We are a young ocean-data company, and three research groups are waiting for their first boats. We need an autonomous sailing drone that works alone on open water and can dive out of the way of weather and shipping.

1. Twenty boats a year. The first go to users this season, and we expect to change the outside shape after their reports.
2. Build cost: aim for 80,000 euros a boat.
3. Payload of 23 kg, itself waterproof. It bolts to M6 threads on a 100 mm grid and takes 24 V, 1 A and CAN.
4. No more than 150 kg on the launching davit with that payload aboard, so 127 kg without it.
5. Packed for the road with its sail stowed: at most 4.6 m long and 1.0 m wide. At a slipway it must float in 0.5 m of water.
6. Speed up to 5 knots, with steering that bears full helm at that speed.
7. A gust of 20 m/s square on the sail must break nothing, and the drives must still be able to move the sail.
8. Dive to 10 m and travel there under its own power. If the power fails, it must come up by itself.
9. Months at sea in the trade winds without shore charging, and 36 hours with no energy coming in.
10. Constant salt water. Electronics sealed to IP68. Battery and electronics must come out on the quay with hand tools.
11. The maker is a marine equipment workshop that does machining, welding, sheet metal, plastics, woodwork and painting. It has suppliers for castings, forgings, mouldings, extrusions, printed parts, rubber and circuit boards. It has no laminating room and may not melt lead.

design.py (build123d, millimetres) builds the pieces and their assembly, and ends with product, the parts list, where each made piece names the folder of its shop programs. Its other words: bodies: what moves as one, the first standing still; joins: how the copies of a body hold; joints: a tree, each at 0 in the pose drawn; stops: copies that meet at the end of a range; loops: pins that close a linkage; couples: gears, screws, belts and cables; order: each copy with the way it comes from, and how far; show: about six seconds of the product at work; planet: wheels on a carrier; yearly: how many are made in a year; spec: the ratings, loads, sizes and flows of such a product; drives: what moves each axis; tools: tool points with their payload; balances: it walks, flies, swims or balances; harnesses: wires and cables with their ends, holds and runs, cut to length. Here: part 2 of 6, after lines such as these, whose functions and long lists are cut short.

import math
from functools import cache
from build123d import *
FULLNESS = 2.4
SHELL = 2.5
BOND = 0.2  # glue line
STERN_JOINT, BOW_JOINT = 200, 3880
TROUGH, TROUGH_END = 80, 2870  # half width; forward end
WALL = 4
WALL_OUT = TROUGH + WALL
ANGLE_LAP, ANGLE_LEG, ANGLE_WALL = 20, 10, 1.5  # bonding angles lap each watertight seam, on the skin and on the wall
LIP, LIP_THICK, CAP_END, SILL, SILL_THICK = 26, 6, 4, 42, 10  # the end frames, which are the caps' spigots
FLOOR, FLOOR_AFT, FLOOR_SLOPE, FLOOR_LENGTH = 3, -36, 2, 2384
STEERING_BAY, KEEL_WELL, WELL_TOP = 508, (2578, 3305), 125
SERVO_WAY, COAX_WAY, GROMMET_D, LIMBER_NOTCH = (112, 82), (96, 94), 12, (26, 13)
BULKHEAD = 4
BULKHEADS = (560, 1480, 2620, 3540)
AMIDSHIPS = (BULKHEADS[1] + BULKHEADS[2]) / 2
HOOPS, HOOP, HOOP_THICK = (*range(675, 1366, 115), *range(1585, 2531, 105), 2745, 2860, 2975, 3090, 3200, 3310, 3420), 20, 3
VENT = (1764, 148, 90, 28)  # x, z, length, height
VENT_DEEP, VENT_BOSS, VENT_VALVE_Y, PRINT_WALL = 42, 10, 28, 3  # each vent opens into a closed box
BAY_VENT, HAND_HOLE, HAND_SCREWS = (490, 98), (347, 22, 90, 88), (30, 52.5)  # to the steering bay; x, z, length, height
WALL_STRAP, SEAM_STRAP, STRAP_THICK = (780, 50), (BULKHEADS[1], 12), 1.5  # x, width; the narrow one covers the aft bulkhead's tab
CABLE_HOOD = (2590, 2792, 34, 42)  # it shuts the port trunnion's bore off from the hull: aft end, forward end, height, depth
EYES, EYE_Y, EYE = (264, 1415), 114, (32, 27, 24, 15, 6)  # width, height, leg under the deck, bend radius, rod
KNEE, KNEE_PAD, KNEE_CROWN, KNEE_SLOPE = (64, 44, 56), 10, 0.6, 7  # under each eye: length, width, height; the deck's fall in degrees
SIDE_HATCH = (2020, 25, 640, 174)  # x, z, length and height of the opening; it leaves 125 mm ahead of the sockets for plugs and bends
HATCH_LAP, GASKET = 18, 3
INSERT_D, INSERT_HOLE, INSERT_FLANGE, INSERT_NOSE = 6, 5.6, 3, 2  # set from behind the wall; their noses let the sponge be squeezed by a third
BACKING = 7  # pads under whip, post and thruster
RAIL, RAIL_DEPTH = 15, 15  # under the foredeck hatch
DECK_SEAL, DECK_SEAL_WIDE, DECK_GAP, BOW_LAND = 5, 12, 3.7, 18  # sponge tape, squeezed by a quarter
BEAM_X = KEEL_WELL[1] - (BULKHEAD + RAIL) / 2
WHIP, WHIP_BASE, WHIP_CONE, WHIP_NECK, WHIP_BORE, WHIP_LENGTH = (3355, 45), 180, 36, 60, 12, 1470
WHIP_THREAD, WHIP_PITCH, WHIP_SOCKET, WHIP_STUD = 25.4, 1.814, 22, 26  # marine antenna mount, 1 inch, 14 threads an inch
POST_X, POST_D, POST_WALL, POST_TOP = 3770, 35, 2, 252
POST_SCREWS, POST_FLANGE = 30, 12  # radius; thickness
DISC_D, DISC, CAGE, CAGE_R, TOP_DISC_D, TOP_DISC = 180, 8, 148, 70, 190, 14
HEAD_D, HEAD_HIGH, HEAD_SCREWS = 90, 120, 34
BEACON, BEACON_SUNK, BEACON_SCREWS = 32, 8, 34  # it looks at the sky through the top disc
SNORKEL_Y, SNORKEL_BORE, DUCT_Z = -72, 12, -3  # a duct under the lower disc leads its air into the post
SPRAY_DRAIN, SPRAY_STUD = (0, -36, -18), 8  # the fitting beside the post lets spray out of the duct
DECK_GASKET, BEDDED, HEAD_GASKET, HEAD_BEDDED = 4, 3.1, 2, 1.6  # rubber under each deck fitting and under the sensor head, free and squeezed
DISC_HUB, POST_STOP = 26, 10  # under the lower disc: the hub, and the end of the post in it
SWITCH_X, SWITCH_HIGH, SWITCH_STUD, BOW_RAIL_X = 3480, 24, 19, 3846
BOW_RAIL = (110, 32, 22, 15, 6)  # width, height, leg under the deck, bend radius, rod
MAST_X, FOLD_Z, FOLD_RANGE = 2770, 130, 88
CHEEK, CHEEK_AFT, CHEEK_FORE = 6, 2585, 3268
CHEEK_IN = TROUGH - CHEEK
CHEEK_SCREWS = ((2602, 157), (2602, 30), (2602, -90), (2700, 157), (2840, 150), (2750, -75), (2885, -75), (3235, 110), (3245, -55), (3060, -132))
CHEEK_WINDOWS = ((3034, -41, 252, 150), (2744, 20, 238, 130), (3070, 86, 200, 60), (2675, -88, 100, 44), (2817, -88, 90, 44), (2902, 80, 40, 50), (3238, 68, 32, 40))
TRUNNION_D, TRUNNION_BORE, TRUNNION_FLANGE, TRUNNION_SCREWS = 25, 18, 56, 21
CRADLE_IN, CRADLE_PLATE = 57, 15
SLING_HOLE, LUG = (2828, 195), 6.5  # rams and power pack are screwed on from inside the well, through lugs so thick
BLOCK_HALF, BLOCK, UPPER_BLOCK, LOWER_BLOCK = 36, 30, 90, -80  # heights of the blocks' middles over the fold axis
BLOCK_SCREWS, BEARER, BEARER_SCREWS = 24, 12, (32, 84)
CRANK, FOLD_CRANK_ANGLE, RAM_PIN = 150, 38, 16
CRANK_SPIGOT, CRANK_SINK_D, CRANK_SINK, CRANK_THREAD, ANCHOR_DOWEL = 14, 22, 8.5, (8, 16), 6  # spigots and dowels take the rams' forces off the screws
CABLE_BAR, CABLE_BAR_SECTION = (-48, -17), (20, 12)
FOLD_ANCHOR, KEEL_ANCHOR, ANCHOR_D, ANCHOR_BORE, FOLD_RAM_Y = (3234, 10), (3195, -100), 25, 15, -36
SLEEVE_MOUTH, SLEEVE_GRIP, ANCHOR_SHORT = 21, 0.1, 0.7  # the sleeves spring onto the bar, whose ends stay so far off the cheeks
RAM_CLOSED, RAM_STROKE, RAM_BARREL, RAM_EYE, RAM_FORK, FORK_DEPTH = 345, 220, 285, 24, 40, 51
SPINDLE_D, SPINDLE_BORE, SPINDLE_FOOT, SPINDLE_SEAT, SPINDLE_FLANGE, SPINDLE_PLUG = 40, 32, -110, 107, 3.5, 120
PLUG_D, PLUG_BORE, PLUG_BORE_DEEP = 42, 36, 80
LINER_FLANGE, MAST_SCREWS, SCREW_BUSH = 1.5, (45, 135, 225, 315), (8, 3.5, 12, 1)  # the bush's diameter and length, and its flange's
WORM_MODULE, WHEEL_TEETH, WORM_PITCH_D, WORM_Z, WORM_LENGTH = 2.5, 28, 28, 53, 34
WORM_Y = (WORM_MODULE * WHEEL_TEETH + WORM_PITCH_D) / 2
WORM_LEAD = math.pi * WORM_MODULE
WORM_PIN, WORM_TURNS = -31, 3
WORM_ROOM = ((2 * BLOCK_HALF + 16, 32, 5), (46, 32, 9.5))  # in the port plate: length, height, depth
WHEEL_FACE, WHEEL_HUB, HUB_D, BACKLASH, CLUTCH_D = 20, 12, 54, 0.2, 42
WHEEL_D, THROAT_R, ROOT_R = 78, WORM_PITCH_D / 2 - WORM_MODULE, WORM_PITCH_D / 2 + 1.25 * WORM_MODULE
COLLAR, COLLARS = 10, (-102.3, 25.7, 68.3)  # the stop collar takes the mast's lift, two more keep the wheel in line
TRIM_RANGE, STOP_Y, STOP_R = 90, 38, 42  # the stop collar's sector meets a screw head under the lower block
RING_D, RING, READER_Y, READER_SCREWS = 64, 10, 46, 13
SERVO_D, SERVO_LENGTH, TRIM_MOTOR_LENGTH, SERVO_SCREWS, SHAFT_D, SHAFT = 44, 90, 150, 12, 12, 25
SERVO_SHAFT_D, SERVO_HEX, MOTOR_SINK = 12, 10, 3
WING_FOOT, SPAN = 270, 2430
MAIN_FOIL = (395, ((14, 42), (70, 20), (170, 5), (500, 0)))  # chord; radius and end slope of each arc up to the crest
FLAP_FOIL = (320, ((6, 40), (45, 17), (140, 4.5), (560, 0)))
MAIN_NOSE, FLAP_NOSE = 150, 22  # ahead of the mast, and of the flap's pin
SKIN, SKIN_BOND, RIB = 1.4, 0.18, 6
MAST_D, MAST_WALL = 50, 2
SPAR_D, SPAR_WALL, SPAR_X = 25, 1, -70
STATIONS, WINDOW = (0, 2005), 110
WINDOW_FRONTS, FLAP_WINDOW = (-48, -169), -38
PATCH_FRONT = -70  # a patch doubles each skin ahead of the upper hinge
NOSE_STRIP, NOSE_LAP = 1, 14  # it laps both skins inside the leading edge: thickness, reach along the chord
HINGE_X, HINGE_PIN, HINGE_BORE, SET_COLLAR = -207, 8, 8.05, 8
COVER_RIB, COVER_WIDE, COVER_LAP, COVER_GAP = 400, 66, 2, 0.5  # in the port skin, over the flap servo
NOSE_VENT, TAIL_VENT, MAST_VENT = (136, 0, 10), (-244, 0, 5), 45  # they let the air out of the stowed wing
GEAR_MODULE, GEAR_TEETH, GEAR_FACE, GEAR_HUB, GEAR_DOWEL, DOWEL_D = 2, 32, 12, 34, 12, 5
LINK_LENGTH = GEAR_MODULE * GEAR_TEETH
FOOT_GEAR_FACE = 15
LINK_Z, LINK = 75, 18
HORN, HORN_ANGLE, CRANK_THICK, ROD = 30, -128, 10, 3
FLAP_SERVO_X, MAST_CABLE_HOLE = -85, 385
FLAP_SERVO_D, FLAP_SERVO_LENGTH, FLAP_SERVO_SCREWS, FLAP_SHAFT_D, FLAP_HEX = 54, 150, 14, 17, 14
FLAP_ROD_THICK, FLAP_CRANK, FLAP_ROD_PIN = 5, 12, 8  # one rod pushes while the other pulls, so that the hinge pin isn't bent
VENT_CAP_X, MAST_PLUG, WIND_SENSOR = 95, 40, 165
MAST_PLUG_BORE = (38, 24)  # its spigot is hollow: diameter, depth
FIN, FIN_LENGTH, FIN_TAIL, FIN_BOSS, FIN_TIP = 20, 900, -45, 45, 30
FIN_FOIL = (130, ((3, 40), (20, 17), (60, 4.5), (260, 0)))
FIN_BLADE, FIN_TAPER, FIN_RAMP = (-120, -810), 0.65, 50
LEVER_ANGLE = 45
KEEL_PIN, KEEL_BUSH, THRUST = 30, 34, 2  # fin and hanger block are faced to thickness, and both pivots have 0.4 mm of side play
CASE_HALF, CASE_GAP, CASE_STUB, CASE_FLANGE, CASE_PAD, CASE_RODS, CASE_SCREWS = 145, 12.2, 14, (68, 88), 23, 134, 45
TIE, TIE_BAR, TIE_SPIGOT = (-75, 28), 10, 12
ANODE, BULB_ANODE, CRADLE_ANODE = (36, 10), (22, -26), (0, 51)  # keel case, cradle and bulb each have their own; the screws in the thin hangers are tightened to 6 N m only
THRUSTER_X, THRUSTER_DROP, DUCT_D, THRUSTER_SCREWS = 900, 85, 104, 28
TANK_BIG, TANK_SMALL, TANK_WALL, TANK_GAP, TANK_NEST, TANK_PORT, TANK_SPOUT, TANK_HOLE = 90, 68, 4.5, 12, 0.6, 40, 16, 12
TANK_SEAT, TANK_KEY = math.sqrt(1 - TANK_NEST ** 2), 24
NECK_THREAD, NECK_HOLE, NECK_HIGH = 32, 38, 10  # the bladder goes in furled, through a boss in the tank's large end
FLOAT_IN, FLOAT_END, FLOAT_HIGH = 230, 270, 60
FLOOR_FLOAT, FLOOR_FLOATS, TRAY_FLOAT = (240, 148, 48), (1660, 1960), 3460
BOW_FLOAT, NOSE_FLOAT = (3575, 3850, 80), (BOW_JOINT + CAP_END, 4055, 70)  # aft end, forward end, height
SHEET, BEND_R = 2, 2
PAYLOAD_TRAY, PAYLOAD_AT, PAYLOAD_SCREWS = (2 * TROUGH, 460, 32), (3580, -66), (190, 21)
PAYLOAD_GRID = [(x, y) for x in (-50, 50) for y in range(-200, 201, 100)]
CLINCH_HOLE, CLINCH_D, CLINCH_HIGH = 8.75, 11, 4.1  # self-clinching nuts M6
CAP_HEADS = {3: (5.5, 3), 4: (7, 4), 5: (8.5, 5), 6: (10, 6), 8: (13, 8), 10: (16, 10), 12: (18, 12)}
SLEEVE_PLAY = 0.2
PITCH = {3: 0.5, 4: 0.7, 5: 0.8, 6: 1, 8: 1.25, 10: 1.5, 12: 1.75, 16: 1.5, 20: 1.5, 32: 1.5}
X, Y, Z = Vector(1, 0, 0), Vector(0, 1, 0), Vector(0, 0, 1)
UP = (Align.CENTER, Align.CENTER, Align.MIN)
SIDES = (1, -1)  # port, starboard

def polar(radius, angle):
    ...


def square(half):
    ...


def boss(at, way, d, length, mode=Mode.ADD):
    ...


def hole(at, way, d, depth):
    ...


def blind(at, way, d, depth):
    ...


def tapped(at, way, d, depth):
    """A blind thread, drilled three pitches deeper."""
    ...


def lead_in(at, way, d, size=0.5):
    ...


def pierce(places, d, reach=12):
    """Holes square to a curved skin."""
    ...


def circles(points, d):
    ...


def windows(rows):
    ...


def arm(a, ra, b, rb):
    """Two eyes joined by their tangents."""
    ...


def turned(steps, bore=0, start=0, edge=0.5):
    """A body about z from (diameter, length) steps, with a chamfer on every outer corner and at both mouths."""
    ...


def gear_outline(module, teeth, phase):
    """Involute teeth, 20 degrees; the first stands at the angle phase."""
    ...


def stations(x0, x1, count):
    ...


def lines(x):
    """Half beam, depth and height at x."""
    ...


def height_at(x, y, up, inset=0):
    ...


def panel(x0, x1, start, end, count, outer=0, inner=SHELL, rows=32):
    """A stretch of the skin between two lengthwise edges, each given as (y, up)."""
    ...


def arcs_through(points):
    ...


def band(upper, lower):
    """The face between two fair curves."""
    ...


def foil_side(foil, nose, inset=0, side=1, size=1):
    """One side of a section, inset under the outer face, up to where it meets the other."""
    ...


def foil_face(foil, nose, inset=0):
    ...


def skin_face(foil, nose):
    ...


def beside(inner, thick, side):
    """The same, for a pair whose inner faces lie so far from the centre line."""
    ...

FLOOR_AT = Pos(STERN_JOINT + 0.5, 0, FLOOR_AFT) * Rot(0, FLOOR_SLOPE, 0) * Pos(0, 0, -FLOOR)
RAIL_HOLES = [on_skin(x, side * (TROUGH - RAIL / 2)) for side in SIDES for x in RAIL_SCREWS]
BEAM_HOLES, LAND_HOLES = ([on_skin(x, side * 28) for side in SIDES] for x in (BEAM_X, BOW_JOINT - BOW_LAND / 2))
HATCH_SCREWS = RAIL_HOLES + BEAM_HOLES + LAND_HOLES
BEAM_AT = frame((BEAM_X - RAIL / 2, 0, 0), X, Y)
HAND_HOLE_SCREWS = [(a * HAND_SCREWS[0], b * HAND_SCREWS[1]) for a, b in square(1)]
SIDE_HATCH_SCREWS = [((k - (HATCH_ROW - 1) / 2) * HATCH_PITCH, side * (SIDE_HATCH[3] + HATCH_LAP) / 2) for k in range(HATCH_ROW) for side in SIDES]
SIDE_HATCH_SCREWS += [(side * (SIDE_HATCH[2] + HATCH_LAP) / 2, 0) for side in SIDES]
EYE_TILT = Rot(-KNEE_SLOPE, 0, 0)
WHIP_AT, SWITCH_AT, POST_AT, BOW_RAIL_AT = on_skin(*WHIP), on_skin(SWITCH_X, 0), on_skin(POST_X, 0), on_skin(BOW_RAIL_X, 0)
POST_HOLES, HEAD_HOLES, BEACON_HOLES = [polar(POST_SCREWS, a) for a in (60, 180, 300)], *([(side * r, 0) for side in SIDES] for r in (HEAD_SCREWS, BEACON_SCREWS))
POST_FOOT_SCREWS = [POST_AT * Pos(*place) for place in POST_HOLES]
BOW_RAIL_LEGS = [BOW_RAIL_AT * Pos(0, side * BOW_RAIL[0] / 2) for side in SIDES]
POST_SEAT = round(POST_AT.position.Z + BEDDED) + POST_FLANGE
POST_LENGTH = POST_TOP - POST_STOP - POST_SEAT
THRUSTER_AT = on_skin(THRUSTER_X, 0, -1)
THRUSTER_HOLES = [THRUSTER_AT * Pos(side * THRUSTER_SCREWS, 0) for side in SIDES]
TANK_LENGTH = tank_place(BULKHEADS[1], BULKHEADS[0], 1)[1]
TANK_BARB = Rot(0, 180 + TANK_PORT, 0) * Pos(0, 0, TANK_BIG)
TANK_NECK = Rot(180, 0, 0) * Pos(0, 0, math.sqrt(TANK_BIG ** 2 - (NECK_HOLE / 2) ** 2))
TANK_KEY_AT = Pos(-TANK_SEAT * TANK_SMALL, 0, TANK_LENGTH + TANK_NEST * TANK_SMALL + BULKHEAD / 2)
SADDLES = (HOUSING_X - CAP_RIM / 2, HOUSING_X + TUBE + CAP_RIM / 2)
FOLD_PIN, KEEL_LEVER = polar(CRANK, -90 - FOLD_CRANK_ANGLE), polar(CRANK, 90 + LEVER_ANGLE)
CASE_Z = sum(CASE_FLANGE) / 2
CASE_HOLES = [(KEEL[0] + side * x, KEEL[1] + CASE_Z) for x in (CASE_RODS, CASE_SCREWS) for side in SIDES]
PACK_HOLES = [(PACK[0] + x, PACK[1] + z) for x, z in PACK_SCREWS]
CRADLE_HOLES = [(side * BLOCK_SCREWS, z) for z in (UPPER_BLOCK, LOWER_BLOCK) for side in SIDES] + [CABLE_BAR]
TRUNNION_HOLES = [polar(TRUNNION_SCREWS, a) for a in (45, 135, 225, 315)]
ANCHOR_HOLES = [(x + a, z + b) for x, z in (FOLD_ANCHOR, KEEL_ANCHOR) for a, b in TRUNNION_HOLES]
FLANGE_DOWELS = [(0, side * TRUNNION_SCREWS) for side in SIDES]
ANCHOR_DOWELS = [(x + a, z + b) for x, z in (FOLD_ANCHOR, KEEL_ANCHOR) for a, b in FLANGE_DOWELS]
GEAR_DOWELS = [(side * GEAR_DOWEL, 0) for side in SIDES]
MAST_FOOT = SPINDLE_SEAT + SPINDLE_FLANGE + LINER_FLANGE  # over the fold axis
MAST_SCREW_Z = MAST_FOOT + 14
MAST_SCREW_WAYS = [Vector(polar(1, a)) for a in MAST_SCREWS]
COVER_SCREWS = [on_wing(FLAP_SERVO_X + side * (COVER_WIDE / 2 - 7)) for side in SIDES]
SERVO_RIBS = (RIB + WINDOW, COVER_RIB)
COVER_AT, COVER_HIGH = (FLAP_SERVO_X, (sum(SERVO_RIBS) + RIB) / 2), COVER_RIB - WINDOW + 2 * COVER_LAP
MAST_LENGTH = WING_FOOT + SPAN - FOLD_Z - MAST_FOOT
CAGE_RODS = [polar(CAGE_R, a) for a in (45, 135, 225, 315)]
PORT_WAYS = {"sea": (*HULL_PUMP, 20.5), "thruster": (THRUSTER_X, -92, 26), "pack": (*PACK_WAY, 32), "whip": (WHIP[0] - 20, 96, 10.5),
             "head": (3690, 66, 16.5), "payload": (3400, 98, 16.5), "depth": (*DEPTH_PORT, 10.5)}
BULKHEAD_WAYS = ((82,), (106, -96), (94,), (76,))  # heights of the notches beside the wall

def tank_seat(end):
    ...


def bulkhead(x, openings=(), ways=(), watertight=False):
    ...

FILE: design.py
def tank_bulkhead(number, end, *openings):
    return bulkhead(BULKHEADS[number], (tank_seat(end), *openings), BULKHEAD_WAYS[number])


def make_stern_bulkhead():
    return bulkhead(STEERING_BAY, [Pos(*way) * Circle(GROMMET_D / 2) for way in (SERVO_WAY, COAX_WAY)], watertight=True)


def make_blind_bulkhead():
    return bulkhead(STEERING_BAY, watertight=True)


def make_steering_bulkhead():
    return tank_bulkhead(0, TANK_SMALL)


def make_aft_bulkhead():
    return tank_bulkhead(1, TANK_BIG)


def make_mast_bulkhead():
    high, deep = CABLE_HOOD[2:]
    return tank_bulkhead(2, TANK_BIG, Pos(WALL_OUT, FOLD_Z) * Rectangle(2 * deep + 1, high + 1))


def make_fore_bulkhead():
    return tank_bulkhead(3, TANK_SMALL)


def dam(x, top=None):
    """Closes the hull between the walls, from the bottom strip up to the trough's floor or to top."""
    top = top or (FLOOR_AT * Pos((x + BULKHEAD / 2 - STERN_JOINT) / math.cos(math.radians(FLOOR_SLOPE)), 0)).position.Z
    bottom = [(y, max(height_at(x + side * BULKHEAD / 2, y, -1, SHELL + BOND / 2) for side in SIDES)) for y in range(-TROUGH, TROUGH + 1, TROUGH // 4)]
    with BuildPart() as plate:
        with BuildSketch():
            add(Face(Wire([*arcs_through(bottom), *Wire.make_polygon([bottom[-1], (TROUGH, top), (-TROUGH, top), bottom[0]], close=False).edges()])))
        extrude(amount=BULKHEAD, dir=Z)
    return plate.part


def make_stern_dam():
    return dam(STEERING_BAY)


def make_keel_dam():
    return dam(KEEL_WELL[0])


def make_fore_dam():
    return dam(KEEL_WELL[1], WELL_TOP)


def rail_top(x):
    return height_at(x, TROUGH - RAIL / 2, 1, SHELL + DECK_GAP)


def make_hatch_beam():
    """Carries the fore dam up to the seal of the foredeck hatch."""
    inner, under = TROUGH - RAIL, rail_top(BEAM_X + RAIL / 2) - RAIL_DEPTH
    top = [(y, height_at(BEAM_X, y, 1, SHELL + DECK_GAP)) for y in (-inner, 0, inner)]
    with BuildPart() as beam:
        with BuildSketch():
            with BuildLine():
                ThreePointArc(*top)
                Polyline(top[0], (-inner, under), (-TROUGH, under), (-TROUGH, WELL_TOP - RAIL), (TROUGH, WELL_TOP - RAIL), (TROUGH, under), (inner, under), top[2])
            make_face()
        extrude(amount=RAIL, dir=Z)
        for place in (BEAM_AT.inverse() * place for place in BEAM_HOLES):
            hole(place.position, -place.z_axis.direction, INSERT_HOLE, RAIL_DEPTH + 6)
    return beam.part


def make_deck_seal():
    edge, fore = TROUGH - (RAIL - DECK_SEAL_WIDE) / 2, BOW_JOINT - BOW_LAND / 2
    with BuildPart() as seal:
        add(panel(TROUGH_END + 5, fore + DECK_SEAL_WIDE / 2, (edge, 1), (-edge, 1), 6, SHELL, SHELL + DECK_SEAL, 14))
        for x0, x1 in ((MAST_X, BEAM_X), (BEAM_X, fore)):
            with Locations(((x0 + x1) / 2, 0, 0)):
                Box(x1 - x0 - DECK_SEAL_WIDE, 2 * (edge - DECK_SEAL_WIDE), 200, align=UP, mode=Mode.SUBTRACT)
        pierce(HATCH_SCREWS, 4.5)
    return seal.part


def make_vent_box():
    """Bonded behind a vent; z runs outboard. The valve screws into its forward end, a socket or a plug into its back."""
    length, high = VENT[2:]
    with BuildPart() as box:
        with BuildSketch():
            with Locations(((VENT_BOSS - PRINT_WALL) / 2, 0)):
                RectangleRounded(length + PRINT_WALL + VENT_BOSS, high + 2 * PRINT_WALL, 3)
        extrude(amount=VENT_DEEP + PRINT_WALL)
        Box(length + 4 * VENT_BOSS, high + 3 * PRINT_WALL, PRINT_WALL, align=UP)
        boss((0, 0, VENT_DEEP), Z, high - 2, VENT_BOSS)
        with BuildSketch():
            RectangleRounded(length, high, 4)
        extrude(amount=VENT_DEEP, mode=Mode.SUBTRACT)
        hole((0, 0, VENT_DEEP), Z, 16 - PITCH[16], VENT_BOSS)
        hole((length / 2, 0, VENT_VALVE_Y), X, 16 - PITCH[16], VENT_BOSS)
    return box.part


def make_cable_hood():
    """A closed duct from the trunnion's hole to a gland; the origin is on the fold axis, z runs outboard and x aft."""
    aft, fore, high, deep = CABLE_HOOD
    with BuildPart() as hood:
        with Locations((MAST_X - (aft + fore) / 2, 0, deep / 2)):
            Box(fore - aft, high, deep)
            with Locations(((PRINT_WALL - VENT_BOSS) / 2, 0, 0)):
                Box(fore - aft - PRINT_WALL - VENT_BOSS, high - 2 * SHELL, deep - 2 * SHELL, mode=Mode.SUBTRACT)
        hole((0, 0, 0), Z, TRUNNION_D, SHELL)
        hole((MAST_X - aft, 0, deep / 2), -X, 20 - PITCH[20], VENT_BOSS)
    return hood.part


def make_trunnion_cover():
    with BuildPart() as cover:
        Cylinder(TRUNNION_FLANGE / 2, WALL, align=UP)
    return cover.part


def make_pack_gasket():  # sponge round the power pack's plug, squeezed by a quarter
    with BuildPart() as gasket:
        tube(PORT_WAYS["pack"][2] + 24, 12, CHEEK + 2)
    return gasket.part


def make_steering_cover():
    with BuildPart() as cover:
        with BuildSketch():
            RectangleRounded(HAND_HOLE[2] + 12, 2 * HAND_SCREWS[1] + 13, 8)
            circles(HAND_HOLE_SCREWS, 4.5)
        extrude(amount=WALL)
    return cover.part


def wall_strap(x, wide):
    ends = (x - wide / 2, x + wide / 2)
    with BuildPart() as strap:
        with BuildSketch():
            Polygon(*[(a, (FLOOR_AT * Pos(a - STERN_JOINT, 0, FLOOR + 1)).position.Z) for a in ends], *[(a, height_at(a, WALL_OUT, 1, SHELL)) for a in ends[::-1]], align=None)
        extrude(amount=STRAP_THICK, dir=Z)
    return strap.part


def make_wall_strap():
    return wall_strap(*WALL_STRAP)


def make_seam_strap():
    return wall_strap(*SEAM_STRAP)


def make_hatch_gasket():  # closed-cell EPDM sponge
    with BuildPart() as gasket:
        with BuildSketch():
            RectangleRounded(SIDE_HATCH[2] + 2 * HATCH_LAP, SIDE_HATCH[3] + 2 * HATCH_LAP, 12)
            RectangleRounded(*SIDE_HATCH[2:], 12, mode=Mode.SUBTRACT)
            circles(SIDE_HATCH_SCREWS, INSERT_D)
        extrude(amount=GASKET)
    return gasket.part


def make_side_hatch():
    with BuildPart() as hatch:
        with BuildSketch():
            RectangleRounded(SIDE_HATCH[2] + 2 * HATCH_LAP, SIDE_HATCH[3] + 2 * HATCH_LAP, 12)
            circles(SIDE_HATCH_SCREWS, 4.5)
            circles([(x - SIDE_HATCH[0], 0) for x in SADDLES], 6.6)
        extrude(amount=WALL)
    return hatch.part


def hatch_rail(side):
    top = [(x, rail_top(x)) for x in stations(TROUGH_END + 5, BOW_JOINT - BOW_LAND - BOND, 12)]
    with BuildPart() as rail:
        with BuildSketch():
            add(band(top, [(x, z - RAIL_DEPTH) for x, z in top]))
        extrude(amount=RAIL)
        pierce([beside(TROUGH - RAIL, RAIL, side).inverse() * place for place in RAIL_HOLES], INSERT_HOLE, RAIL_DEPTH + 8)
    return rail.part


def make_port_hatch_rail():
    return hatch_rail(1)


def make_starboard_hatch_rail():
    return hatch_rail(-1)


def u_bolt(wide, high, leg, radius, d):
    with BuildPart() as bolt:
        with BuildLine(Plane.YZ):
            FilletPolyline((-wide / 2, -leg), (-wide / 2, high), (wide / 2, high), (wide / 2, -leg), radius=radius)
        with BuildSketch(Plane((0, -wide / 2, -leg))):
            Circle(d / 2)
        sweep()
    return bolt.part


def make_lifting_eye():
    return u_bolt(*EYE)


def make_eye_knee():
    """Bonded to the wall and under the deck. The origin is the eye's foot, and y runs outboard."""
    length, wide, high = KNEE
    wall = WALL_OUT + BOND / 2 - EYE_Y
    under = lambda y, depth=0: (y, -y * math.tan(math.radians(KNEE_SLOPE)) - (SHELL + BOND + depth) / math.cos(math.radians(KNEE_SLOPE)))
    rebate, step = ANGLE_WALL + 2 * BOND, under(wall, ANGLE_LEG + 2)[1]
    ledge = under(wall + ANGLE_LAP + 1, rebate)
    with BuildPart() as knee:
        with BuildSketch(Plane.YZ):
            Polygon((wall, -high), (wall + WALL, -high), under(wall + wide, KNEE_PAD), under(wall + wide, KNEE_CROWN), under(0), under(wall + ANGLE_LAP + 1),
                    ledge, (wall + rebate, ledge[1]), (wall + rebate, step), (wall, step), align=None)
        extrude(amount=length / 2, both=True)
        with BuildSketch(*[Plane.YZ.offset(end * EYE[0] / 2) for end in SIDES]):  # two pockets for the nuts leave three webs
            Polygon((wall + WALL + 1, -high), (wall + wide + 1, -high), under(wall + wide + 1, KNEE_PAD), under(wall + WALL + 1, KNEE_PAD), align=None)
        extrude(amount=EYE[0] / 2 - WALL, both=True, mode=Mode.SUBTRACT)
        pierce([EYE_TILT * Pos(end * EYE[0] / 2, 0) for end in SIDES], 6.6, 20)
    return knee.part


def channel(across, along, high):
    """A sheet with both ends of its x bent up."""
    with BuildSketch(Plane.XZ) as section:
        with Locations((0, high)):
            RectangleRounded(across, 2 * high, BEND_R + SHEET)
            RectangleRounded(across - 2 * SHEET, 2 * (high - SHEET), BEND_R, mode=Mode.SUBTRACT)
            Rectangle(across, high, align=(Align.CENTER, Align.MIN), mode=Mode.SUBTRACT)
    extrude(section.sketch, along / 2, both=True)


def make_payload_tray():
    with BuildPart() as tray:
        channel(*PAYLOAD_TRAY)
        for side in SIDES:
            hole((-TROUGH, side * PAYLOAD_SCREWS[0], PAYLOAD_SCREWS[1]), X, 5.5, 2 * TROUGH)
        with Locations(*PAYLOAD_GRID):
            Hole(CLINCH_HOLE / 2)
    return tray.part


def make_side_float():  # closed-cell buoyancy foam
    x0, x1 = BULKHEADS[1] + BULKHEAD / 2 - AMIDSHIPS, BULKHEADS[2] - BULKHEAD / 2 - AMIDSHIPS
    out = [(x, round(lines(AMIDSHIPS + x)[0]) - HOOP - 8) for x in (x0, 0, x1)]
    with BuildPart() as block:
        with BuildSketch():
            with BuildLine():
                ThreePointArc(*out)
                Polyline(out[0], (x0, FLOAT_END), (x0 + 70, FLOAT_IN), (x1 - 70, FLOAT_IN), (x1, FLOAT_END), out[2])
            make_face()
        extrude(amount=FLOAT_HIGH, dir=Z)
    return block.part


def float_edge(x0, x1, high):
    """In plan, for a block that clears the skin and the frame's lips."""
    edge = []
    for x in (x0, (x0 + x1) / 2, x1):
        half, low, _ = (size - SHELL - LIP_THICK for size in lines(x))
        edge.append((x, round(half * (1 - (high / 2 / low) ** FULLNESS) ** (1 / FULLNESS)) - 3 if low > high / 2 else 40))
    return edge


def make_bow_float():  # closed-cell buoyancy foam
    edge = [(x - BOW_FLOAT[0], y) for x, y in float_edge(*BOW_FLOAT)]
    with BuildPart() as block:
        with BuildSketch():
            with BuildLine():
                ThreePointArc(*edge)
                Polyline(edge[0], (0, WALL_OUT), (edge[2][0], WALL_OUT), edge[2])
            make_face()
        extrude(amount=BOW_FLOAT[2], dir=Z)
    return block.part


def make_nose_float():  # closed-cell buoyancy foam
    edges = [[(x - NOSE_FLOAT[0], side * y) for x, y in float_edge(*NOSE_FLOAT)] for side in SIDES]
    with BuildPart() as block:
        with BuildSketch():
            add(band(*edges))
        extrude(amount=NOSE_FLOAT[2], dir=Z)
    return block.part


def make_floor_float():  # closed-cell buoyancy foam
    with BuildPart() as block:
        Box(*FLOOR_FLOAT)
    return block.part


def make_tray_float():  # closed-cell buoyancy foam, between the two rows of nuts
    with BuildPart() as block:
        Box(FLOOR_FLOAT[0], 2 * (PAYLOAD_GRID[-1][0] - CLINCH_D), FLOOR_FLOAT[2])
    return block.part


def tank_body(inset=0):
    with BuildPart(mode=Mode.PRIVATE) as body:
        with BuildSketch(Plane.YZ):
            arm((0, 0), TANK_BIG - inset, (0, TANK_LENGTH), TANK_SMALL - inset)
            Rectangle(300, 3000, align=(Align.MAX, Align.CENTER), mode=Mode.SUBTRACT)
        revolve(axis=Axis.Z)
        # A moulded key lies in a notch of the bulkhead, and keeps the air barb on top.
        tip = TANK_KEY_AT.position + Z * BULKHEAD
        with BuildSketch(Plane.XZ):
            arm((tip.X, TANK_LENGTH), TANK_KEY / 2 - inset, (tip.X, tip.Z), TANK_KEY / 2 - inset)
            with Locations((tip.X, 0)):
                Rectangle(300, 3000, align=(Align.MAX, Align.CENTER), mode=Mode.SUBTRACT)
        revolve(axis=Axis(tip, Z))
        fillet(body.edges().filter_by(GeomType.BSPLINE), 4 + inset)
    return body.part


def make_ballast_tank():
    outer, room = tank_body(), tank_body(TANK_WALL)
    with BuildPart() as tank:
        add(outer)
        add(room, mode=Mode.SUBTRACT)
        pierce([TANK_BARB], TANK_HOLE)
        pierce([TANK_NECK], NECK_HOLE)
    return tank.part


def backing(x0, x1, half, up, large, small):
    """Bonded inside the skin, to spread a fitting's load to the walls. small: (place, diameter)."""
    with BuildPart() as pad:
        add(panel(x0, x1, (half, up), (-half, up), 6, SHELL + BOND / 2, SHELL + BACKING, 4))
        pierce([large], 20.8)
        for place, d in small:
            pierce([place], d, 15)
    return pad.part


def make_thruster_pad():
    return backing(THRUSTER_X - 45, THRUSTER_X + 45, TROUGH - ANGLE_LAP - 1, -1, THRUSTER_AT, [(place, 6.8) for place in THRUSTER_HOLES])


def make_whip_pad():
    return backing(WHIP[0] - 45, WHIP[0] + 60, TROUGH - RAIL - 1, 1, WHIP_AT, [])


def make_post_pad():
    return backing(POST_X - 55, BOW_RAIL_X + 14, TROUGH - RAIL - 1, 1, POST_AT, [(place, 4.8) for place in POST_FOOT_SCREWS] + [(place, 6.8) for place in BOW_RAIL_LEGS])


# ======================================================== Deck gear
def make_whip_base():
    with BuildPart() as base:
        turned([(20, WHIP_STUD - 3), (17.6, 3), (50, 10), (34, WHIP_BASE - 10 - WHIP_NECK), (29, WHIP_NECK), (22, 4), (WHIP_THREAD, 16)], WHIP_BORE, -WHIP_STUD)
        with BuildSketch(Plane.XZ):
            Polygon((16, 9), (25, 9), (25, 10), (17, WHIP_CONE), (16, WHIP_CONE), align=None)
        revolve(axis=Axis.Z)
    return base.part


def make_post_foot():
    deck = Pos(-POST_AT.position) * POST_AT * Pos(0, 0, BEDDED)
    seat = POST_SEAT - POST_AT.position.Z
    with BuildPart() as foot:
        boss((0, 0, -10), Z, POST_D + 10, seat + 35)
        split(bisect_by=Plane(deck).offset(1))
        with Locations(deck):
            Cylinder(POST_SCREWS + 7, POST_FLANGE, align=UP)
        hole((0, 0, seat), Z, POST_D + BOND, 25)
        lead_in((0, 0, seat + 25), -Z, POST_D + BOND, 1)
        hole((0, 0, seat), -Z, 20, 20)
        pierce([Pos(-POST_AT.position) * place * Pos(0, 0, BEDDED) for place in POST_FOOT_SCREWS], 3.3, POST_FLANGE - 1)
    return foot.part


def tube(d, wall, length):
    with BuildSketch() as ring:
        Circle(d / 2)
        Circle(d / 2 - wall, mode=Mode.SUBTRACT)
    extrude(ring.sketch, length)


def make_post():
    with BuildPart() as post:
        tube(POST_D, POST_WALL, POST_LENGTH)
    return post.part


def make_lower_disc():
    with BuildPart() as disc:
        turned([(POST_D + 10, DISC_HUB), (DISC_D, DISC)], 0, -DISC_HUB)
        with BuildSketch():  # the snorkel's duct
            arm((0, 0), SNORKEL_BORE / 2 + WALL, (0, SNORKEL_Y), SNORKEL_BORE / 2 + WALL)
        extrude(amount=SNORKEL_BORE / 2 + PRINT_WALL - DUCT_Z, dir=-Z)
        boss(SPRAY_DRAIN, Z, 18, SPRAY_STUD)
        hole((0, 0, DISC), -Z, 20, DISC + DISC_HUB)
        hole((0, 0, -POST_STOP), -Z, POST_D + BOND, DISC_HUB)
        lead_in((0, 0, -DISC_HUB), Z, POST_D + BOND)
        hole((0, 0, DUCT_Z), -Y, SNORKEL_BORE - 1, -SNORKEL_Y)
        hole(SPRAY_DRAIN, Z, 10 - PITCH[10], DUCT_Z - SPRAY_DRAIN[2])
        hole((0, SNORKEL_Y, DISC), -Z, 16 - PITCH[16], DISC - DUCT_Z + SNORKEL_BORE / 2)
        for x, y in CAGE_RODS + HEAD_HOLES:
            hole((x, y, 0), Z, 5.5, DISC)
    return disc.part


def gasket(d, bore, thick, screws=(), screw=0):
    with BuildPart() as ring:
        with BuildSketch():
            Circle(d / 2)
            circles([(0, 0)], bore)
            if screws:
                circles(screws, screw)
        extrude(amount=thick)
    return ring.part


def make_deck_gasket():
    return gasket(50, 20.5, DECK_GASKET)


def make_post_gasket():
    return gasket(2 * (POST_SCREWS + 7), 20.5, DECK_GASKET, POST_HOLES, 4.2)


def make_head_gasket():
    return gasket(2 * (HEAD_SCREWS + 8), 24, HEAD_GASKET, HEAD_HOLES, 5.5)


def top_disc_blank():
    with BuildPart(mode=Mode.PRIVATE) as blank:
        Cylinder(TOP_DISC_D / 2, TOP_DISC, align=UP)
        fillet(blank.edges().sort_by(Axis.Z)[-1], 6)
    return blank.part


def make_top_disc():
    blank = top_disc_blank()
    with BuildPart() as disc:
        add(blank)
        hole((0, 0, 0), Z, HEAD_D + 2, BEACON_SUNK)
        for x, y in CAGE_RODS + BEACON_HOLES:
            hole((x, y, 0), Z, 5.5, TOP_DISC)
    return disc.part


CAGE_ROD = (10, CAGE, 5, 14)  # diameter, length, thread and its depth


def tapped_bar(steps, thread, depth):
    with BuildPart() as bar:
        turned(steps)
        tapped((0, 0, 0), Z, thread, depth)
        tapped((0, 0, sum(length for _, length in steps)), -Z, thread, depth)
    return bar.part


def make_cage_rod():
    return tapped_bar([CAGE_ROD[:2]], *CAGE_ROD[2:])


def make_bow_rail():
    return u_bolt(*BOW_RAIL)

# ======================================================== Centre frame and cradle
def make_cheek():
    with BuildPart() as cheek:
        with BuildSketch() as outline:
            Polygon((CHEEK_AFT, -160), (2890, -160), (CHEEK_FORE, -134), (CHEEK_FORE, 122), (2960, 142), (2862, 142), (2850, 215),
                    (2700, 215), (2680, 178), (CHEEK_AFT, 178), align=None)
            fillet([v for v in outline.vertices() if v.X not in (2890, 2960)], 8)
            windows(CHEEK_WINDOWS)
            circles([(MAST_X, FOLD_Z)], TRUNNION_D + 3)
            circles([SLING_HOLE], 16)
            circles(CHEEK_SCREWS, 6)
            circles(CASE_HOLES, 8.5)
            circles(PACK_HOLES + ANCHOR_HOLES, 5)
            circles(ANCHOR_DOWELS, ANCHOR_DOWEL + 0.02)
        extrude(amount=CHEEK)
    return cheek.part


def flange(steps, bore, start, thick, dowels=()):
    with BuildPart() as piece:
        turned([*steps, (TRUNNION_FLANGE, thick)], bore, start, 1 if steps else 0.5)
        for x, y in TRUNNION_HOLES:
            hole((x, y, 0), Z, 5.5, thick)
        for x, y in dowels:
            hole((x, y, 0), Z, ANCHOR_DOWEL, thick)
    return piece.part


def make_trunnion():  # it is drawn out from inside the cradle
    reach = TROUGH + 1 - CRADLE_IN
    return flange([(TRUNNION_D - 0.04, reach)], TRUNNION_BORE, -reach, 5)


def make_anchor_flange():  # a set screw keeps the bar from turning
    blank = flange([], ANCHOR_D + 0.1, 0, LUG, FLANGE_DOWELS)
    with BuildPart() as piece:
        add(blank)
        hole((0, 0, LUG / 2), -X, 4, TRUNNION_FLANGE)
    return piece.part


def make_anchor_bar():
    with BuildPart() as bar:
        turned([(ANCHOR_D, 2 * (CHEEK_IN - ANCHOR_SHORT))], ANCHOR_BORE, ANCHOR_SHORT)
    return bar.part


SPIGOT_LENGTH = CRADLE_PLATE - CRANK_SINK - 0.5


def make_crank_pin():
    spigot = (CRANK_SPIGOT - 0.02, SPIGOT_LENGTH)
    return tapped_bar([spigot, (RAM_PIN, 2 * CRADLE_IN), spigot], *CRANK_THREAD)


def make_cable_bar():
    with BuildPart() as bar:
        Box(*CABLE_BAR_SECTION, 2 * CRADLE_IN, align=UP)
        tapped((0, 0, 0), Z, 6, 14)
        tapped((0, 0, 2 * CRADLE_IN), -Z, 6, 14)
    return bar.part


def sleeve(shaft, length, play=SLEEVE_PLAY):
    with BuildPart() as spacer:
        turned([(shaft + 6, length)], shaft + play)
    return spacer.part


def open_sleeve(length):
    ring = sleeve(ANCHOR_D, length, -SLEEVE_GRIP)
    with BuildPart() as clip:
        add(ring)
        Box(SLEEVE_MOUTH, ANCHOR_D, length, align=(Align.CENTER, Align.MIN, Align.MIN), mode=Mode.SUBTRACT)
    return clip.part


def make_keel_ram_sleeve():
    return open_sleeve(CHEEK_IN - LUG - RAM_EYE / 2 - 0.4)


def make_short_ram_sleeve():
    return open_sleeve(CHEEK_IN - LUG + FOLD_RAM_Y - RAM_EYE / 2 - 0.4)


def make_long_ram_sleeve():
    return open_sleeve(CHEEK_IN - LUG - FOLD_RAM_Y - RAM_EYE / 2 - 0.4)


def make_crank_sleeve():
    return sleeve(RAM_PIN, CRADLE_IN - FOLD_RAM_Y - RAM_FORK / 2 - 0.5)


def cradle_plate(side):
    """Drawn in side view about the fold axis; the screw heads sink into its outer face."""
    top, bottom = UPPER_BLOCK + BLOCK / 2, LOWER_BLOCK - BLOCK / 2
    face, way = (0, Z) if side > 0 else (CRADLE_PLATE, -Z)
    with BuildPart() as plate:
        with BuildSketch() as outline:
            Polygon((BLOCK_HALF, bottom), (BLOCK_HALF, top), (-BLOCK_HALF, top), (-BLOCK_HALF, 20), (-62, -8), (-116, -126), (-90, -142), (-30, bottom), align=None)
            fillet([v for v in outline.vertices() if v.Y < top and v.X < 0], 14)
            fillet([v for v in outline.vertices() if v.Y == top or v.X == BLOCK_HALF], 3)
            circles([(0, 0)], TRUNNION_D)
            circles(TRUNNION_HOLES, 5)
            circles(CRADLE_HOLES, 6.6)
            circles([(0, UPPER_BLOCK), (0, LOWER_BLOCK)], 5)
            circles([FOLD_PIN], CRANK_SPIGOT)
        extrude(amount=CRADLE_PLATE)
        for x, z in CRADLE_HOLES:
            hole((x, z, face), way, 11, 7)
        hole((*FOLD_PIN, face), way, CRANK_SINK_D, CRANK_SINK)
        lead_in((0, 0, face), way, TRUNNION_D)
        if side > 0:
            for length, high, depth in WORM_ROOM:
                with BuildSketch(Plane.XY.offset(CRADLE_PLATE)):
                    with Locations((0, WORM_Z)):
                        RectangleRounded(length, high, 7)
                extrude(amount=-depth, mode=Mode.SUBTRACT)
        else:
            hole((*CRADLE_ANODE, 0), Z, 8, CRADLE_PLATE)
    return plate.part


def make_port_cradle_plate():
    return cradle_plate(1)


def make_starboard_cradle_plate():
    return cradle_plate(-1)


def bearing_block():
    Box(2 * BLOCK_HALF, 2 * CRADLE_IN, BLOCK)
    Hole(SPINDLE_D / 2 + 2)
    for side in SIDES:
        lead_in((0, 0, side * BLOCK / 2), Z * -side, SPINDLE_D + 4)
        blind((0, side * CRADLE_IN, 0), Y * -side, 5, 12)
        for x in SIDES:
            tapped((x * BLOCK_SCREWS, side * CRADLE_IN, 0), Y * -side, 6, 14)


def make_upper_block():
    with BuildPart() as block:
        bearing_block()
        for end, side in square(1):
            tapped((end * BLOCK_HALF, side * BEARER_SCREWS[0], BEARER_SCREWS[1] - UPPER_BLOCK), X * -end, 8, 20)
    return block.part


def make_lower_block():
    with BuildPart() as block:
        bearing_block()
        for side in SIDES:
            tapped((side * READER_SCREWS, READER_Y, BLOCK / 2), -Z, 3, 7)
        tapped((0, STOP_Y, -BLOCK / 2), Z, 8, 18)
    return block.part


def make_worm_bearer():
    """Drawn as seen from ahead, about the fold axis."""
    with BuildPart() as bearer:
        with BuildSketch() as outline:
            a, b, low, top = WORM_Y - SERVO_D / 2, WORM_Y + SERVO_D / 2, UPPER_BLOCK - BLOCK / 2, UPPER_BLOCK + BLOCK / 2
            Polygon((-BEARER_SCREWS[0] - 10, top), (-BEARER_SCREWS[0] - 10, low), (a, low), (a, WORM_Z - 20), (b, WORM_Z - 20), (b, top), align=None)
            fillet(outline.vertices(), 7)
            with Locations((WORM_Y, WORM_Z)):
                Circle(9, mode=Mode.SUBTRACT)
                circles(square(SERVO_SCREWS), 4.5)
            circles([(side * BEARER_SCREWS[0], BEARER_SCREWS[1]) for side in SIDES], 8.5)
        extrude(amount=BEARER)
        for x, y in square(SERVO_SCREWS):
            hole((WORM_Y + x, WORM_Z + y, BEARER), -Z, 8, MOTOR_SINK)
        lead_in((WORM_Y, WORM_Z, 0), Z, 18)
        lead_in((WORM_Y, WORM_Z, BEARER), -Z, 18)
    return bearer.part


def make_spindle():
    with BuildPart() as spindle:
        turned([(SPINDLE_D - 0.05, SPINDLE_SEAT - SPINDLE_FOOT), (MAST_D + 2, SPINDLE_FLANGE), (PLUG_D, LINER_FLANGE + SPINDLE_PLUG)], SPINDLE_BORE, SPINDLE_FOOT, 1)
        hole((0, 0, MAST_FOOT + SPINDLE_PLUG), -Z, PLUG_BORE, PLUG_BORE_DEEP)
        lead_in((0, 0, MAST_FOOT + SPINDLE_PLUG), -Z, PLUG_BORE)
        for z in COLLARS:
            hole((-30, 0, z), X, 6, 60)
        for out in MAST_SCREW_WAYS:
            hole((0, 0, MAST_SCREW_Z), out, 6, MAST_D)
    return spindle.part


def make_collar():
    with BuildPart() as collar:
        turned([(HUB_D, COLLAR)], SPINDLE_D, -COLLAR / 2)
        hole((-30, 0, 0), X, 6.2, 60)
    return collar.part


def make_stop_collar():
    head = CAP_HEADS[8][0] / 2
    with BuildPart() as collar:
        with BuildSketch():
            Circle(STOP_R)
            with Locations((0, -head)):
                Rectangle(2 * STOP_R, 2 * STOP_R, align=(Align.CENTER, Align.MIN), mode=Mode.SUBTRACT)
            Circle(HUB_D / 2)
            circles([(0, 0)], SPINDLE_D + 0.1)
        extrude(amount=COLLAR / 2, both=True)
        hole((-STOP_R, 0, 0), X, 6.2, 2 * STOP_R)
    return collar.part


def gear_blank(hub, hub_length, d, face, bore, start):
    with BuildPart(mode=Mode.PRIVATE) as blank:
        turned([(hub, hub_length), (d, face)], bore, start, 0)
        lead_in((0, 0, start), Z, bore)
        lead_in((0, 0, start + hub_length + face), -Z, bore)
    return blank.part


def worm_wheel_blank():
    return gear_blank(HUB_D, WHEEL_HUB, WHEEL_D, WHEEL_FACE, CLUTCH_D, -WHEEL_FACE / 2 - WHEEL_HUB)


def worm_rack(z, side):
    """One flank of the worm's thread, cut z off its axis, as a rack: half its thickness on the pitch line, and its pressure angle."""
    tip = max(WORM_Y - WHEEL_D / 2, math.sqrt(max(THROAT_R ** 2 - z ** 2, 0)))
    y = (tip + math.sqrt(ROOT_R ** 2 - z ** 2)) / 2
    radius = math.hypot(y, z)
    slope = math.tan(math.radians(20)) * y / radius + side * WORM_MODULE / 2 * z / radius ** 2
    half = (WORM_LEAD - worm_gap(radius)) / 2 + side * WORM_MODULE / 2 * math.atan2(z, y)
    return half - slope * (WORM_PITCH_D / 2 - y), math.atan(slope)


def wheel_gap(z):
    """The tooth gap that this rack rolls out."""
    pitch, root, out = WORM_MODULE * WHEEL_TEETH / 2, WORM_Y - math.sqrt(ROOT_R ** 2 - z ** 2), WHEEL_D / 2 + 0.5
    involute, flanks = lambda angle: math.tan(angle) - angle, []
    for side in SIDES:
        half, angle = worm_rack(z, side)
        turn = lambda r: (half + BACKLASH / 2) / pitch + involute(math.acos(min(pitch * math.cos(angle) / r, 1))) - involute(angle)
        flanks.append([Vector(*polar(r, 180 / WHEEL_TEETH + side * math.degrees(turn(r))), z) for r in (root + (out - root) * k / 5 for k in range(6))])
    a, b = flanks[0], flanks[1][::-1]
    return Wire([Edge.make_spline(a), Edge.make_line(a[-1], b[0]), Edge.make_spline(b), Edge.make_line(b[-1], a[0])])


def throated_gap():
    return Solid.make_loft([wheel_gap((WHEEL_FACE / 2 + 0.5) * k / 4) for k in range(-4, 5)])


def make_worm_wheel():
    blank, gap = worm_wheel_blank(), throated_gap()
    with BuildPart() as wheel:
        add(blank)
        Torus(WORM_Y, THROAT_R, mode=Mode.SUBTRACT)
        for k in range(WHEEL_TEETH):
            add(gap, rotation=(0, 0, 360 * k / WHEEL_TEETH), mode=Mode.SUBTRACT)
    return wheel.part


def worm_gap(radius):
    return WORM_LEAD / 2 + 2 * (radius - WORM_PITCH_D / 2) * math.tan(math.radians(20))


def worm_blank():
    neck = 27 - WORM_LENGTH / 2
    with BuildPart(mode=Mode.PRIVATE) as blank:
        turned([(16, 12.1), (22, 7.9), (20, neck), (WORM_PITCH_D + 2 * WORM_MODULE, WORM_LENGTH), (20, neck), (22, 7.9), (16, 12.1)], 0, -47)
        hole((0, 0, -47), Z, SHAFT_D, SHAFT)
    return blank.part


def make_worm():
    root, out = WORM_PITCH_D / 2 - 1.25 * WORM_MODULE, WORM_PITCH_D / 2 + 1.2 * WORM_MODULE
    with BuildPart() as groove:
        with BuildLine():
            Helix(WORM_LEAD, WORM_LEAD, WORM_PITCH_D / 2)
        with BuildSketch(Plane.XZ):
            Polygon(*[(r, s * worm_gap(r) / 2) for r, s in ((root, -1), (out, -1), (out, 1), (root, 1))], align=None)
        sweep(is_frenet=True)
    blank = worm_blank()
    with BuildPart() as worm:
        add(blank)
        for turn in range(-WORM_TURNS, WORM_TURNS):
            add(Pos(0, 0, turn * WORM_LEAD) * groove.part, mode=Mode.SUBTRACT)
        hole((0, 12, WORM_PIN), -Y, 4, 24)
    return worm.part


# ======================================================== Wing and flap
def mast_screw_holes():
    for out in MAST_SCREW_WAYS:
        hole((0, 0, MAST_SCREW_Z - MAST_FOOT), out, SCREW_BUSH[0], MAST_D)


def make_mast_liner():
    with BuildPart() as liner:
        turned([(MAST_D + 2, LINER_FLANGE), (MAST_D - 2 * MAST_WALL - BOND / 2, SPINDLE_PLUG)], PLUG_D + 0.1, -LINER_FLANGE, 0.3)
        mast_screw_holes()
    return liner.part


def make_mast():
    with BuildPart() as mast:
        tube(MAST_D, MAST_WALL, MAST_LENGTH)
        mast_screw_holes()
        hole((0, 0, MAST_CABLE_HOLE), -X, 16, 30)
        hole((0, 0, MAST_LENGTH - MAST_VENT), X, 6, 30)
    return mast.part


def make_flap_spar():
    with BuildPart() as spar:
        tube(SPAR_D, SPAR_WALL, SPAN)
    return spar.part


def wing_skin(foil, nose, side, openings, mode=Mode.SUBTRACT):
    """openings: (x, z, width, height, corner radius)."""
    with BuildPart() as sheet:
        with BuildSketch():
            add(skin_face(foil, nose))
        extrude(amount=SPAN, dir=Z)
        split(bisect_by=Plane.ZX.offset(SKIN_BOND / 2))
        with BuildSketch(Plane.XZ):
            for x, z, *sizes in openings:
                with Locations((x, z)):
                    RectangleRounded(*sizes)
        extrude(amount=50, both=True, mode=mode)
        if side < 0:
            mirror(about=Plane.XZ, mode=Mode.REPLACE)
    return sheet.part


def hinge_window(z, x0, x1):
    return (x0 + x1) / 2, z + RIB + WINDOW / 2, x1 - x0, WINDOW, 5


MAIN_WINDOWS = [hinge_window(z, MAIN_NOSE - MAIN_FOIL[0] - 10, x) for z, x in zip(STATIONS, WINDOW_FRONTS)]
FLAP_WINDOWS = [hinge_window(z, FLAP_WINDOW, FLAP_NOSE + 10) for z in STATIONS]
PORT_WINDOWS = MAIN_WINDOWS + [(COVER_AT[0], COVER_AT[1] - 5, COVER_WIDE + 2 * COVER_GAP, COVER_HIGH + 2 * COVER_GAP + 10, 5)]


def make_servo_cover():
    patch = wing_skin(MAIN_FOIL, MAIN_NOSE, 1, [(*COVER_AT, COVER_WIDE, COVER_HIGH, 4)], Mode.INTERSECT)
    with BuildPart() as cover:
        add(patch)
        pierce([Pos(0, 0, z) * place for place in COVER_SCREWS for z in SERVO_RIBS], 3.6)
    return cover.part


def make_hinge_patch():
    a, b = (foil_side(MAIN_FOIL, MAIN_NOSE, -out)[-1] for out in (BOND / 2, BOND / 2 + SKIN))
    with BuildPart() as patch:
        with BuildSketch():
            add(Face(Wire([a, Edge.make_line(a @ 1, b @ 1), b, Edge.make_line(b @ 0, a @ 0)])))
            with Locations((PATCH_FRONT, 0)):
                Rectangle(PATCH_FRONT - WINDOW_FRONTS[1], 100, align=(Align.MAX, Align.CENTER), mode=Mode.INTERSECT)
        extrude(amount=WINDOW / 2, both=True)
    return patch.part


def make_port_wing_skin():
    return wing_skin(MAIN_FOIL, MAIN_NOSE, 1, PORT_WINDOWS)


def make_starboard_wing_skin():
    return wing_skin(MAIN_FOIL, MAIN_NOSE, -1, MAIN_WINDOWS)


def make_port_flap_skin():
    return wing_skin(FLAP_FOIL, FLAP_NOSE, 1, FLAP_WINDOWS)


def make_starboard_flap_skin():
    return wing_skin(FLAP_FOIL, FLAP_NOSE, -1, FLAP_WINDOWS)


def nose_band(foil, nose, outer, inner, lap):
    """The nose of a section between two insets."""
    with BuildSketch(mode=Mode.PRIVATE) as section:
        add(foil_face(foil, nose, outer))
        add(foil_face(foil, nose, inner), mode=Mode.SUBTRACT)
        with Locations((nose, 0)):
            Rectangle(2 * lap, 100, mode=Mode.INTERSECT)
    return section.sketch


def nose_strip(foil, nose, length):
    section = nose_band(foil, nose, SKIN + BOND / 2, SKIN + BOND / 2 + NOSE_STRIP, NOSE_LAP)
    with BuildPart() as strip:
        extrude(section, length, dir=Z)
    return strip.part


NOSE_STRIPS = {"Wing nose strip": (MAIN_FOIL, MAIN_NOSE, SPAN), "Flap nose strip": (FLAP_FOIL, FLAP_NOSE, STATIONS[1] - WINDOW - 1),
               "Flap tip strip": (FLAP_FOIL, FLAP_NOSE, SPAN - STATIONS[1] - RIB - WINDOW)}


def rib(foil, nose, holes, screws=()):
    """holes: (x, y, diameter), for the spar, pins and drains."""
    rebate = nose_band(foil, nose, 0, SKIN + BOND + NOSE_STRIP, NOSE_LAP + 0.5)
    with BuildPart() as plate:
        with BuildSketch():
            add(foil_face(foil, nose, SKIN + BOND / 2))
            add(rebate, mode=Mode.SUBTRACT)
            with Locations((nose - foil[0], 0)):
                Rectangle(28, 20, mode=Mode.SUBTRACT)
            for x, y, d in (*holes, NOSE_VENT if foil == MAIN_FOIL else TAIL_VENT):
                circles([(x, y)], d)
        extrude(amount=RIB, dir=Z)
        for place in screws:
            tapped(place.position, -Plane(place).z_dir, 3, 9)
    return plate.part


MAST_HOLE, SPAR_HOLE = (0, 0, MAST_D + BOND), (SPAR_X, 0, SPAR_D + BOND)
HINGE_HOLES = [(HINGE_X, 0, HINGE_BORE), *[(HINGE_X + x, y, DOWEL_D) for x, y in GEAR_DOWELS]]


def make_wing_hinge_rib():
    return rib(MAIN_FOIL, MAIN_NOSE, [MAST_HOLE, *HINGE_HOLES, (60, 0, 48), (108, 0, 34), (-58, 0, 44), (-106, 0, 36), (-145, 0, 28)])


def make_servo_rib():
    servo = [(FLAP_SERVO_X + x, y, 5.2) for x, y in square(FLAP_SERVO_SCREWS)] + [(FLAP_SERVO_X, 0, FLAP_SHAFT_D + 2)]
    return rib(MAIN_FOIL, MAIN_NOSE, [MAST_HOLE, *HINGE_HOLES, (60, 0, 48), (108, 0, 34), (-145, 0, 28), *servo], COVER_SCREWS)


def make_wing_rib():
    return rib(MAIN_FOIL, MAIN_NOSE, [MAST_HOLE, (70, 0, 44), (-65, 0, 36), (-130, 0, 22)])


def make_tip_rib():
    return rib(MAIN_FOIL, MAIN_NOSE, [MAST_HOLE, (VENT_CAP_X, 0, 20 + BOND)])


def make_flap_hinge_rib():
    return rib(FLAP_FOIL, FLAP_NOSE, [SPAR_HOLE, (0, 0, HINGE_BORE), *[(x, y, DOWEL_D) for x, y in GEAR_DOWELS], (-120, 0, 22), (-165, 0, 16)])


def make_flap_rib():
    return rib(FLAP_FOIL, FLAP_NOSE, [SPAR_HOLE, (-130, 0, 12)])


def make_hinge_pin():
    """Two set collars hold it; with them slack it is walked up into the wing, and the flap comes off."""
    with BuildPart() as pin:
        turned([(HINGE_PIN, WINDOW + 2 * RIB)])
    return pin.part


GEAR_HIGH = LINK_Z - RIB - 1.2


def hinge_gear_blank(face):
    return gear_blank(GEAR_HUB, GEAR_HIGH - face, GEAR_MODULE * (GEAR_TEETH + 2), face, HINGE_PIN + 0.05, 0)


def hinge_gear(face):
    with BuildPart() as gear:
        Cylinder(GEAR_HUB / 2, GEAR_HIGH, align=UP)
        with BuildSketch(Plane.XY.offset(GEAR_HIGH)):
            add(Face(gear_outline(GEAR_MODULE, GEAR_TEETH, 90 / GEAR_TEETH)))
        extrude(amount=-face)
        hole((0, 0, 0), Z, HINGE_PIN + 0.05, GEAR_HIGH)
        lead_in((0, 0, 0), Z, HINGE_PIN + 0.05)
        lead_in((0, 0, GEAR_HIGH), -Z, HINGE_PIN + 0.05)
        for x, y in GEAR_DOWELS:
            blind((x, y, 0), Z, DOWEL_D, 15)
    return gear.part


def make_foot_gear():
    """This pair carries the flap's whole moment."""
    return hinge_gear(FOOT_GEAR_FACE)


def make_hinge_gear():
    return hinge_gear(GEAR_FACE)


def hinge_link(horn):
    with BuildPart() as link:
        with BuildSketch() as outline:
            arm((0, 0), 10, (-LINK_LENGTH, 0), 10)
            if horn:
                for side in SIDES:
                    arm((0, 0), 10, polar(side * HORN, HORN_ANGLE), 7)
                fillet([v for v in outline.vertices() if abs(abs(v.Y) - 10) < 0.01 and -40 < v.X < -1], 5.5)
            circles([(0, 0), (-LINK_LENGTH, 0)], HINGE_PIN + 2)
        extrude(amount=LINK)
        for x in (0, -LINK_LENGTH):
            lead_in((x, 0, 0), Z, HINGE_PIN + 2)
            lead_in((x, 0, LINK), -Z, HINGE_PIN + 2)
        if horn:
            for side in SIDES:
                hole((*polar(side * HORN, HORN_ANGLE), 0), Z, 6, LINK)
    return link.part


def make_foot_link():
    return hinge_link(True)


def make_upper_link():
    return hinge_link(False)


def make_servo_crank():
    with BuildPart() as crank:
        with BuildSketch():
            arm((0, 0), 11, (HORN, 0), 7)
            RegularPolygon(SERVO_HEX / 2, 6, major_radius=False, rotation=30, mode=Mode.SUBTRACT)
            circles([(HORN, 0)], 5)
        extrude(amount=CRANK_THICK)
        lead_in((0, 0, CRANK_THICK), -Z, SERVO_HEX - 1, 1.5)
        hole((0, 0, CRANK_THICK / 2), -X, 5, 12)
    return crank.part


def flat_rod(length, wide, eye, thick):
    with BuildPart() as rod:
        with BuildSketch():
            arm((0, 0), wide / 2, (length, 0), wide / 2)
            circles([(0, 0), (length, 0)], eye)
        extrude(amount=thick)
    return rod.part


def make_flap_crank():
    with BuildPart() as crank:
        with BuildSketch():
            for side in SIDES:
                arm((0, 0), 15, (side * HORN, 0), 8)
            RegularPolygon(FLAP_HEX / 2, 6, major_radius=False, mode=Mode.SUBTRACT)
            circles([(side * HORN, 0) for side in SIDES], 6)
        extrude(amount=FLAP_CRANK)
        lead_in((0, 0, FLAP_CRANK), -Z, FLAP_HEX - 1, 1.5)
        hole((0, 0, FLAP_CRANK / 2), Y, 5, 16)
    return crank.part


def make_flap_rod():
    return flat_rod(FLAP_SERVO_X - HINGE_X, 16, FLAP_ROD_PIN + 2, FLAP_ROD_THICK)


def make_mast_plug():
    with BuildPart() as plug:
        turned([(MAST_D - 2 * MAST_WALL - BOND, 25), (MAST_D, 6), (36, MAST_PLUG - 6)], 0, -25)
        hole((0, 0, MAST_PLUG), -Z, 16, 18)
        hole((0, 0, MAST_PLUG), -Z, 16 - PITCH[16], MAST_PLUG + 25)
        hole((0, 0, -25), Z, *MAST_PLUG_BORE)
    return plug.part


def make_vent_cap():
    with BuildPart() as cap:
        turned([(20, RIB), (42, 12)], 0, -RIB, 0)
        fillet(cap.edges().sort_by(Axis.Z)[-1], 8)
        Hole(4)
    return cap.part


# ======================================================== Keel
def case_outline():
    low, high = CASE_FLANGE
    radius = FIN_BOSS + 3
    touch = polar(radius, math.degrees(math.atan2(low, CASE_HALF) - math.acos(radius / math.hypot(low, CASE_HALF))))
    with BuildSketch(mode=Mode.PRIVATE) as outline:
        with BuildLine():
            Polyline(touch, (CASE_HALF, low), (CASE_HALF, high), (-CASE_HALF, high), (-CASE_HALF, low), (-touch[0], touch[1]))
            ThreePointArc((-touch[0], touch[1]), (0, -radius), touch)
        make_face()
    return outline.sketch


def make_keel_case():
    """One half, in side view about the keel pin; z runs outboard from the centre line."""
    low, high = CASE_FLANGE
    with BuildPart() as case:
        extrude(Pos(0, 0, CASE_GAP) * case_outline(), CASE_STUB, dir=Z)
        with BuildSketch(Plane.XY.offset(CASE_GAP)):
            with Locations((0, CASE_Z)):
                Rectangle(2 * CASE_HALF, high - low)
            with Locations(*[(k * (CASE_RODS + CASE_SCREWS) / 2, high) for k in (-1, 0, 1)]):
                RectangleRounded(66, 28, 8.5, mode=Mode.SUBTRACT)
        extrude(amount=CHEEK_IN - CASE_GAP)
        for side in SIDES:
            with Locations((side * (CASE_HALF - CASE_PAD / 2), CASE_Z, 0)):
                Box(CASE_PAD, high - low, CASE_GAP, align=UP)
            hole((side * CASE_RODS, CASE_Z, 0), Z, 8.5, CHEEK_IN)
            tapped((side * CASE_SCREWS, CASE_Z, CHEEK_IN), -Z, 8, 17)
            hole((side * TIE[0], TIE[1], CASE_GAP), Z, 8, CASE_STUB)
        hole((0, 0, CASE_GAP), Z, KEEL_PIN, CASE_STUB)
        lead_in((0, 0, CASE_GAP), Z, KEEL_PIN)
    return case.part


def fin_sections():
    """Height, size and lift of the sections that the blade is cut to; it runs out in a ramp at each end."""
    root, tip = FIN_BLADE
    return [(root + FIN_RAMP, 1, FIN / 2 + 0.5), (root, 1, 0), (tip, FIN_TAPER, 0), (tip - FIN_RAMP, FIN_TAPER, FIN / 2 + 0.5)]


def fin_nose(size):
    return FIN_TAIL - 1 + size * FIN_FOIL[0]


def fin_outline():
    """In side view about the keel pin, hanging plumb."""
    lead = [(fin_nose(size) - 0.4, z) for z, size, _ in fin_sections()]
    with BuildSketch(mode=Mode.PRIVATE) as outline:
        with BuildLine():
            spread = math.degrees(math.acos((FIN_BOSS - 17) / CRANK))
            eye = [Vector(KEEL_LEVER) + Vector(polar(17, 90 + LEVER_ANGLE + a)) for a in (spread, 0, -spread)]
            shoulder = [polar(FIN_BOSS, a) for a in (90 + LEVER_ANGLE - spread, 40, 25)]
            tip = [(x, z - FIN_LENGTH) for x, z in (polar(FIN_TIP, a) for a in (-12, -90, -160))]
            ThreePointArc(*eye)
            Line(eye[2], shoulder[0])
            ThreePointArc(*shoulder)
            Polyline(shoulder[2], *lead, tip[0])
            ThreePointArc(*tip)
            FilletPolyline(tip[2], (FIN_TAIL, lead[-1][1]), (FIN_TAIL, -14), eye[0], radius=30)
        make_face()
    return outline.sketch
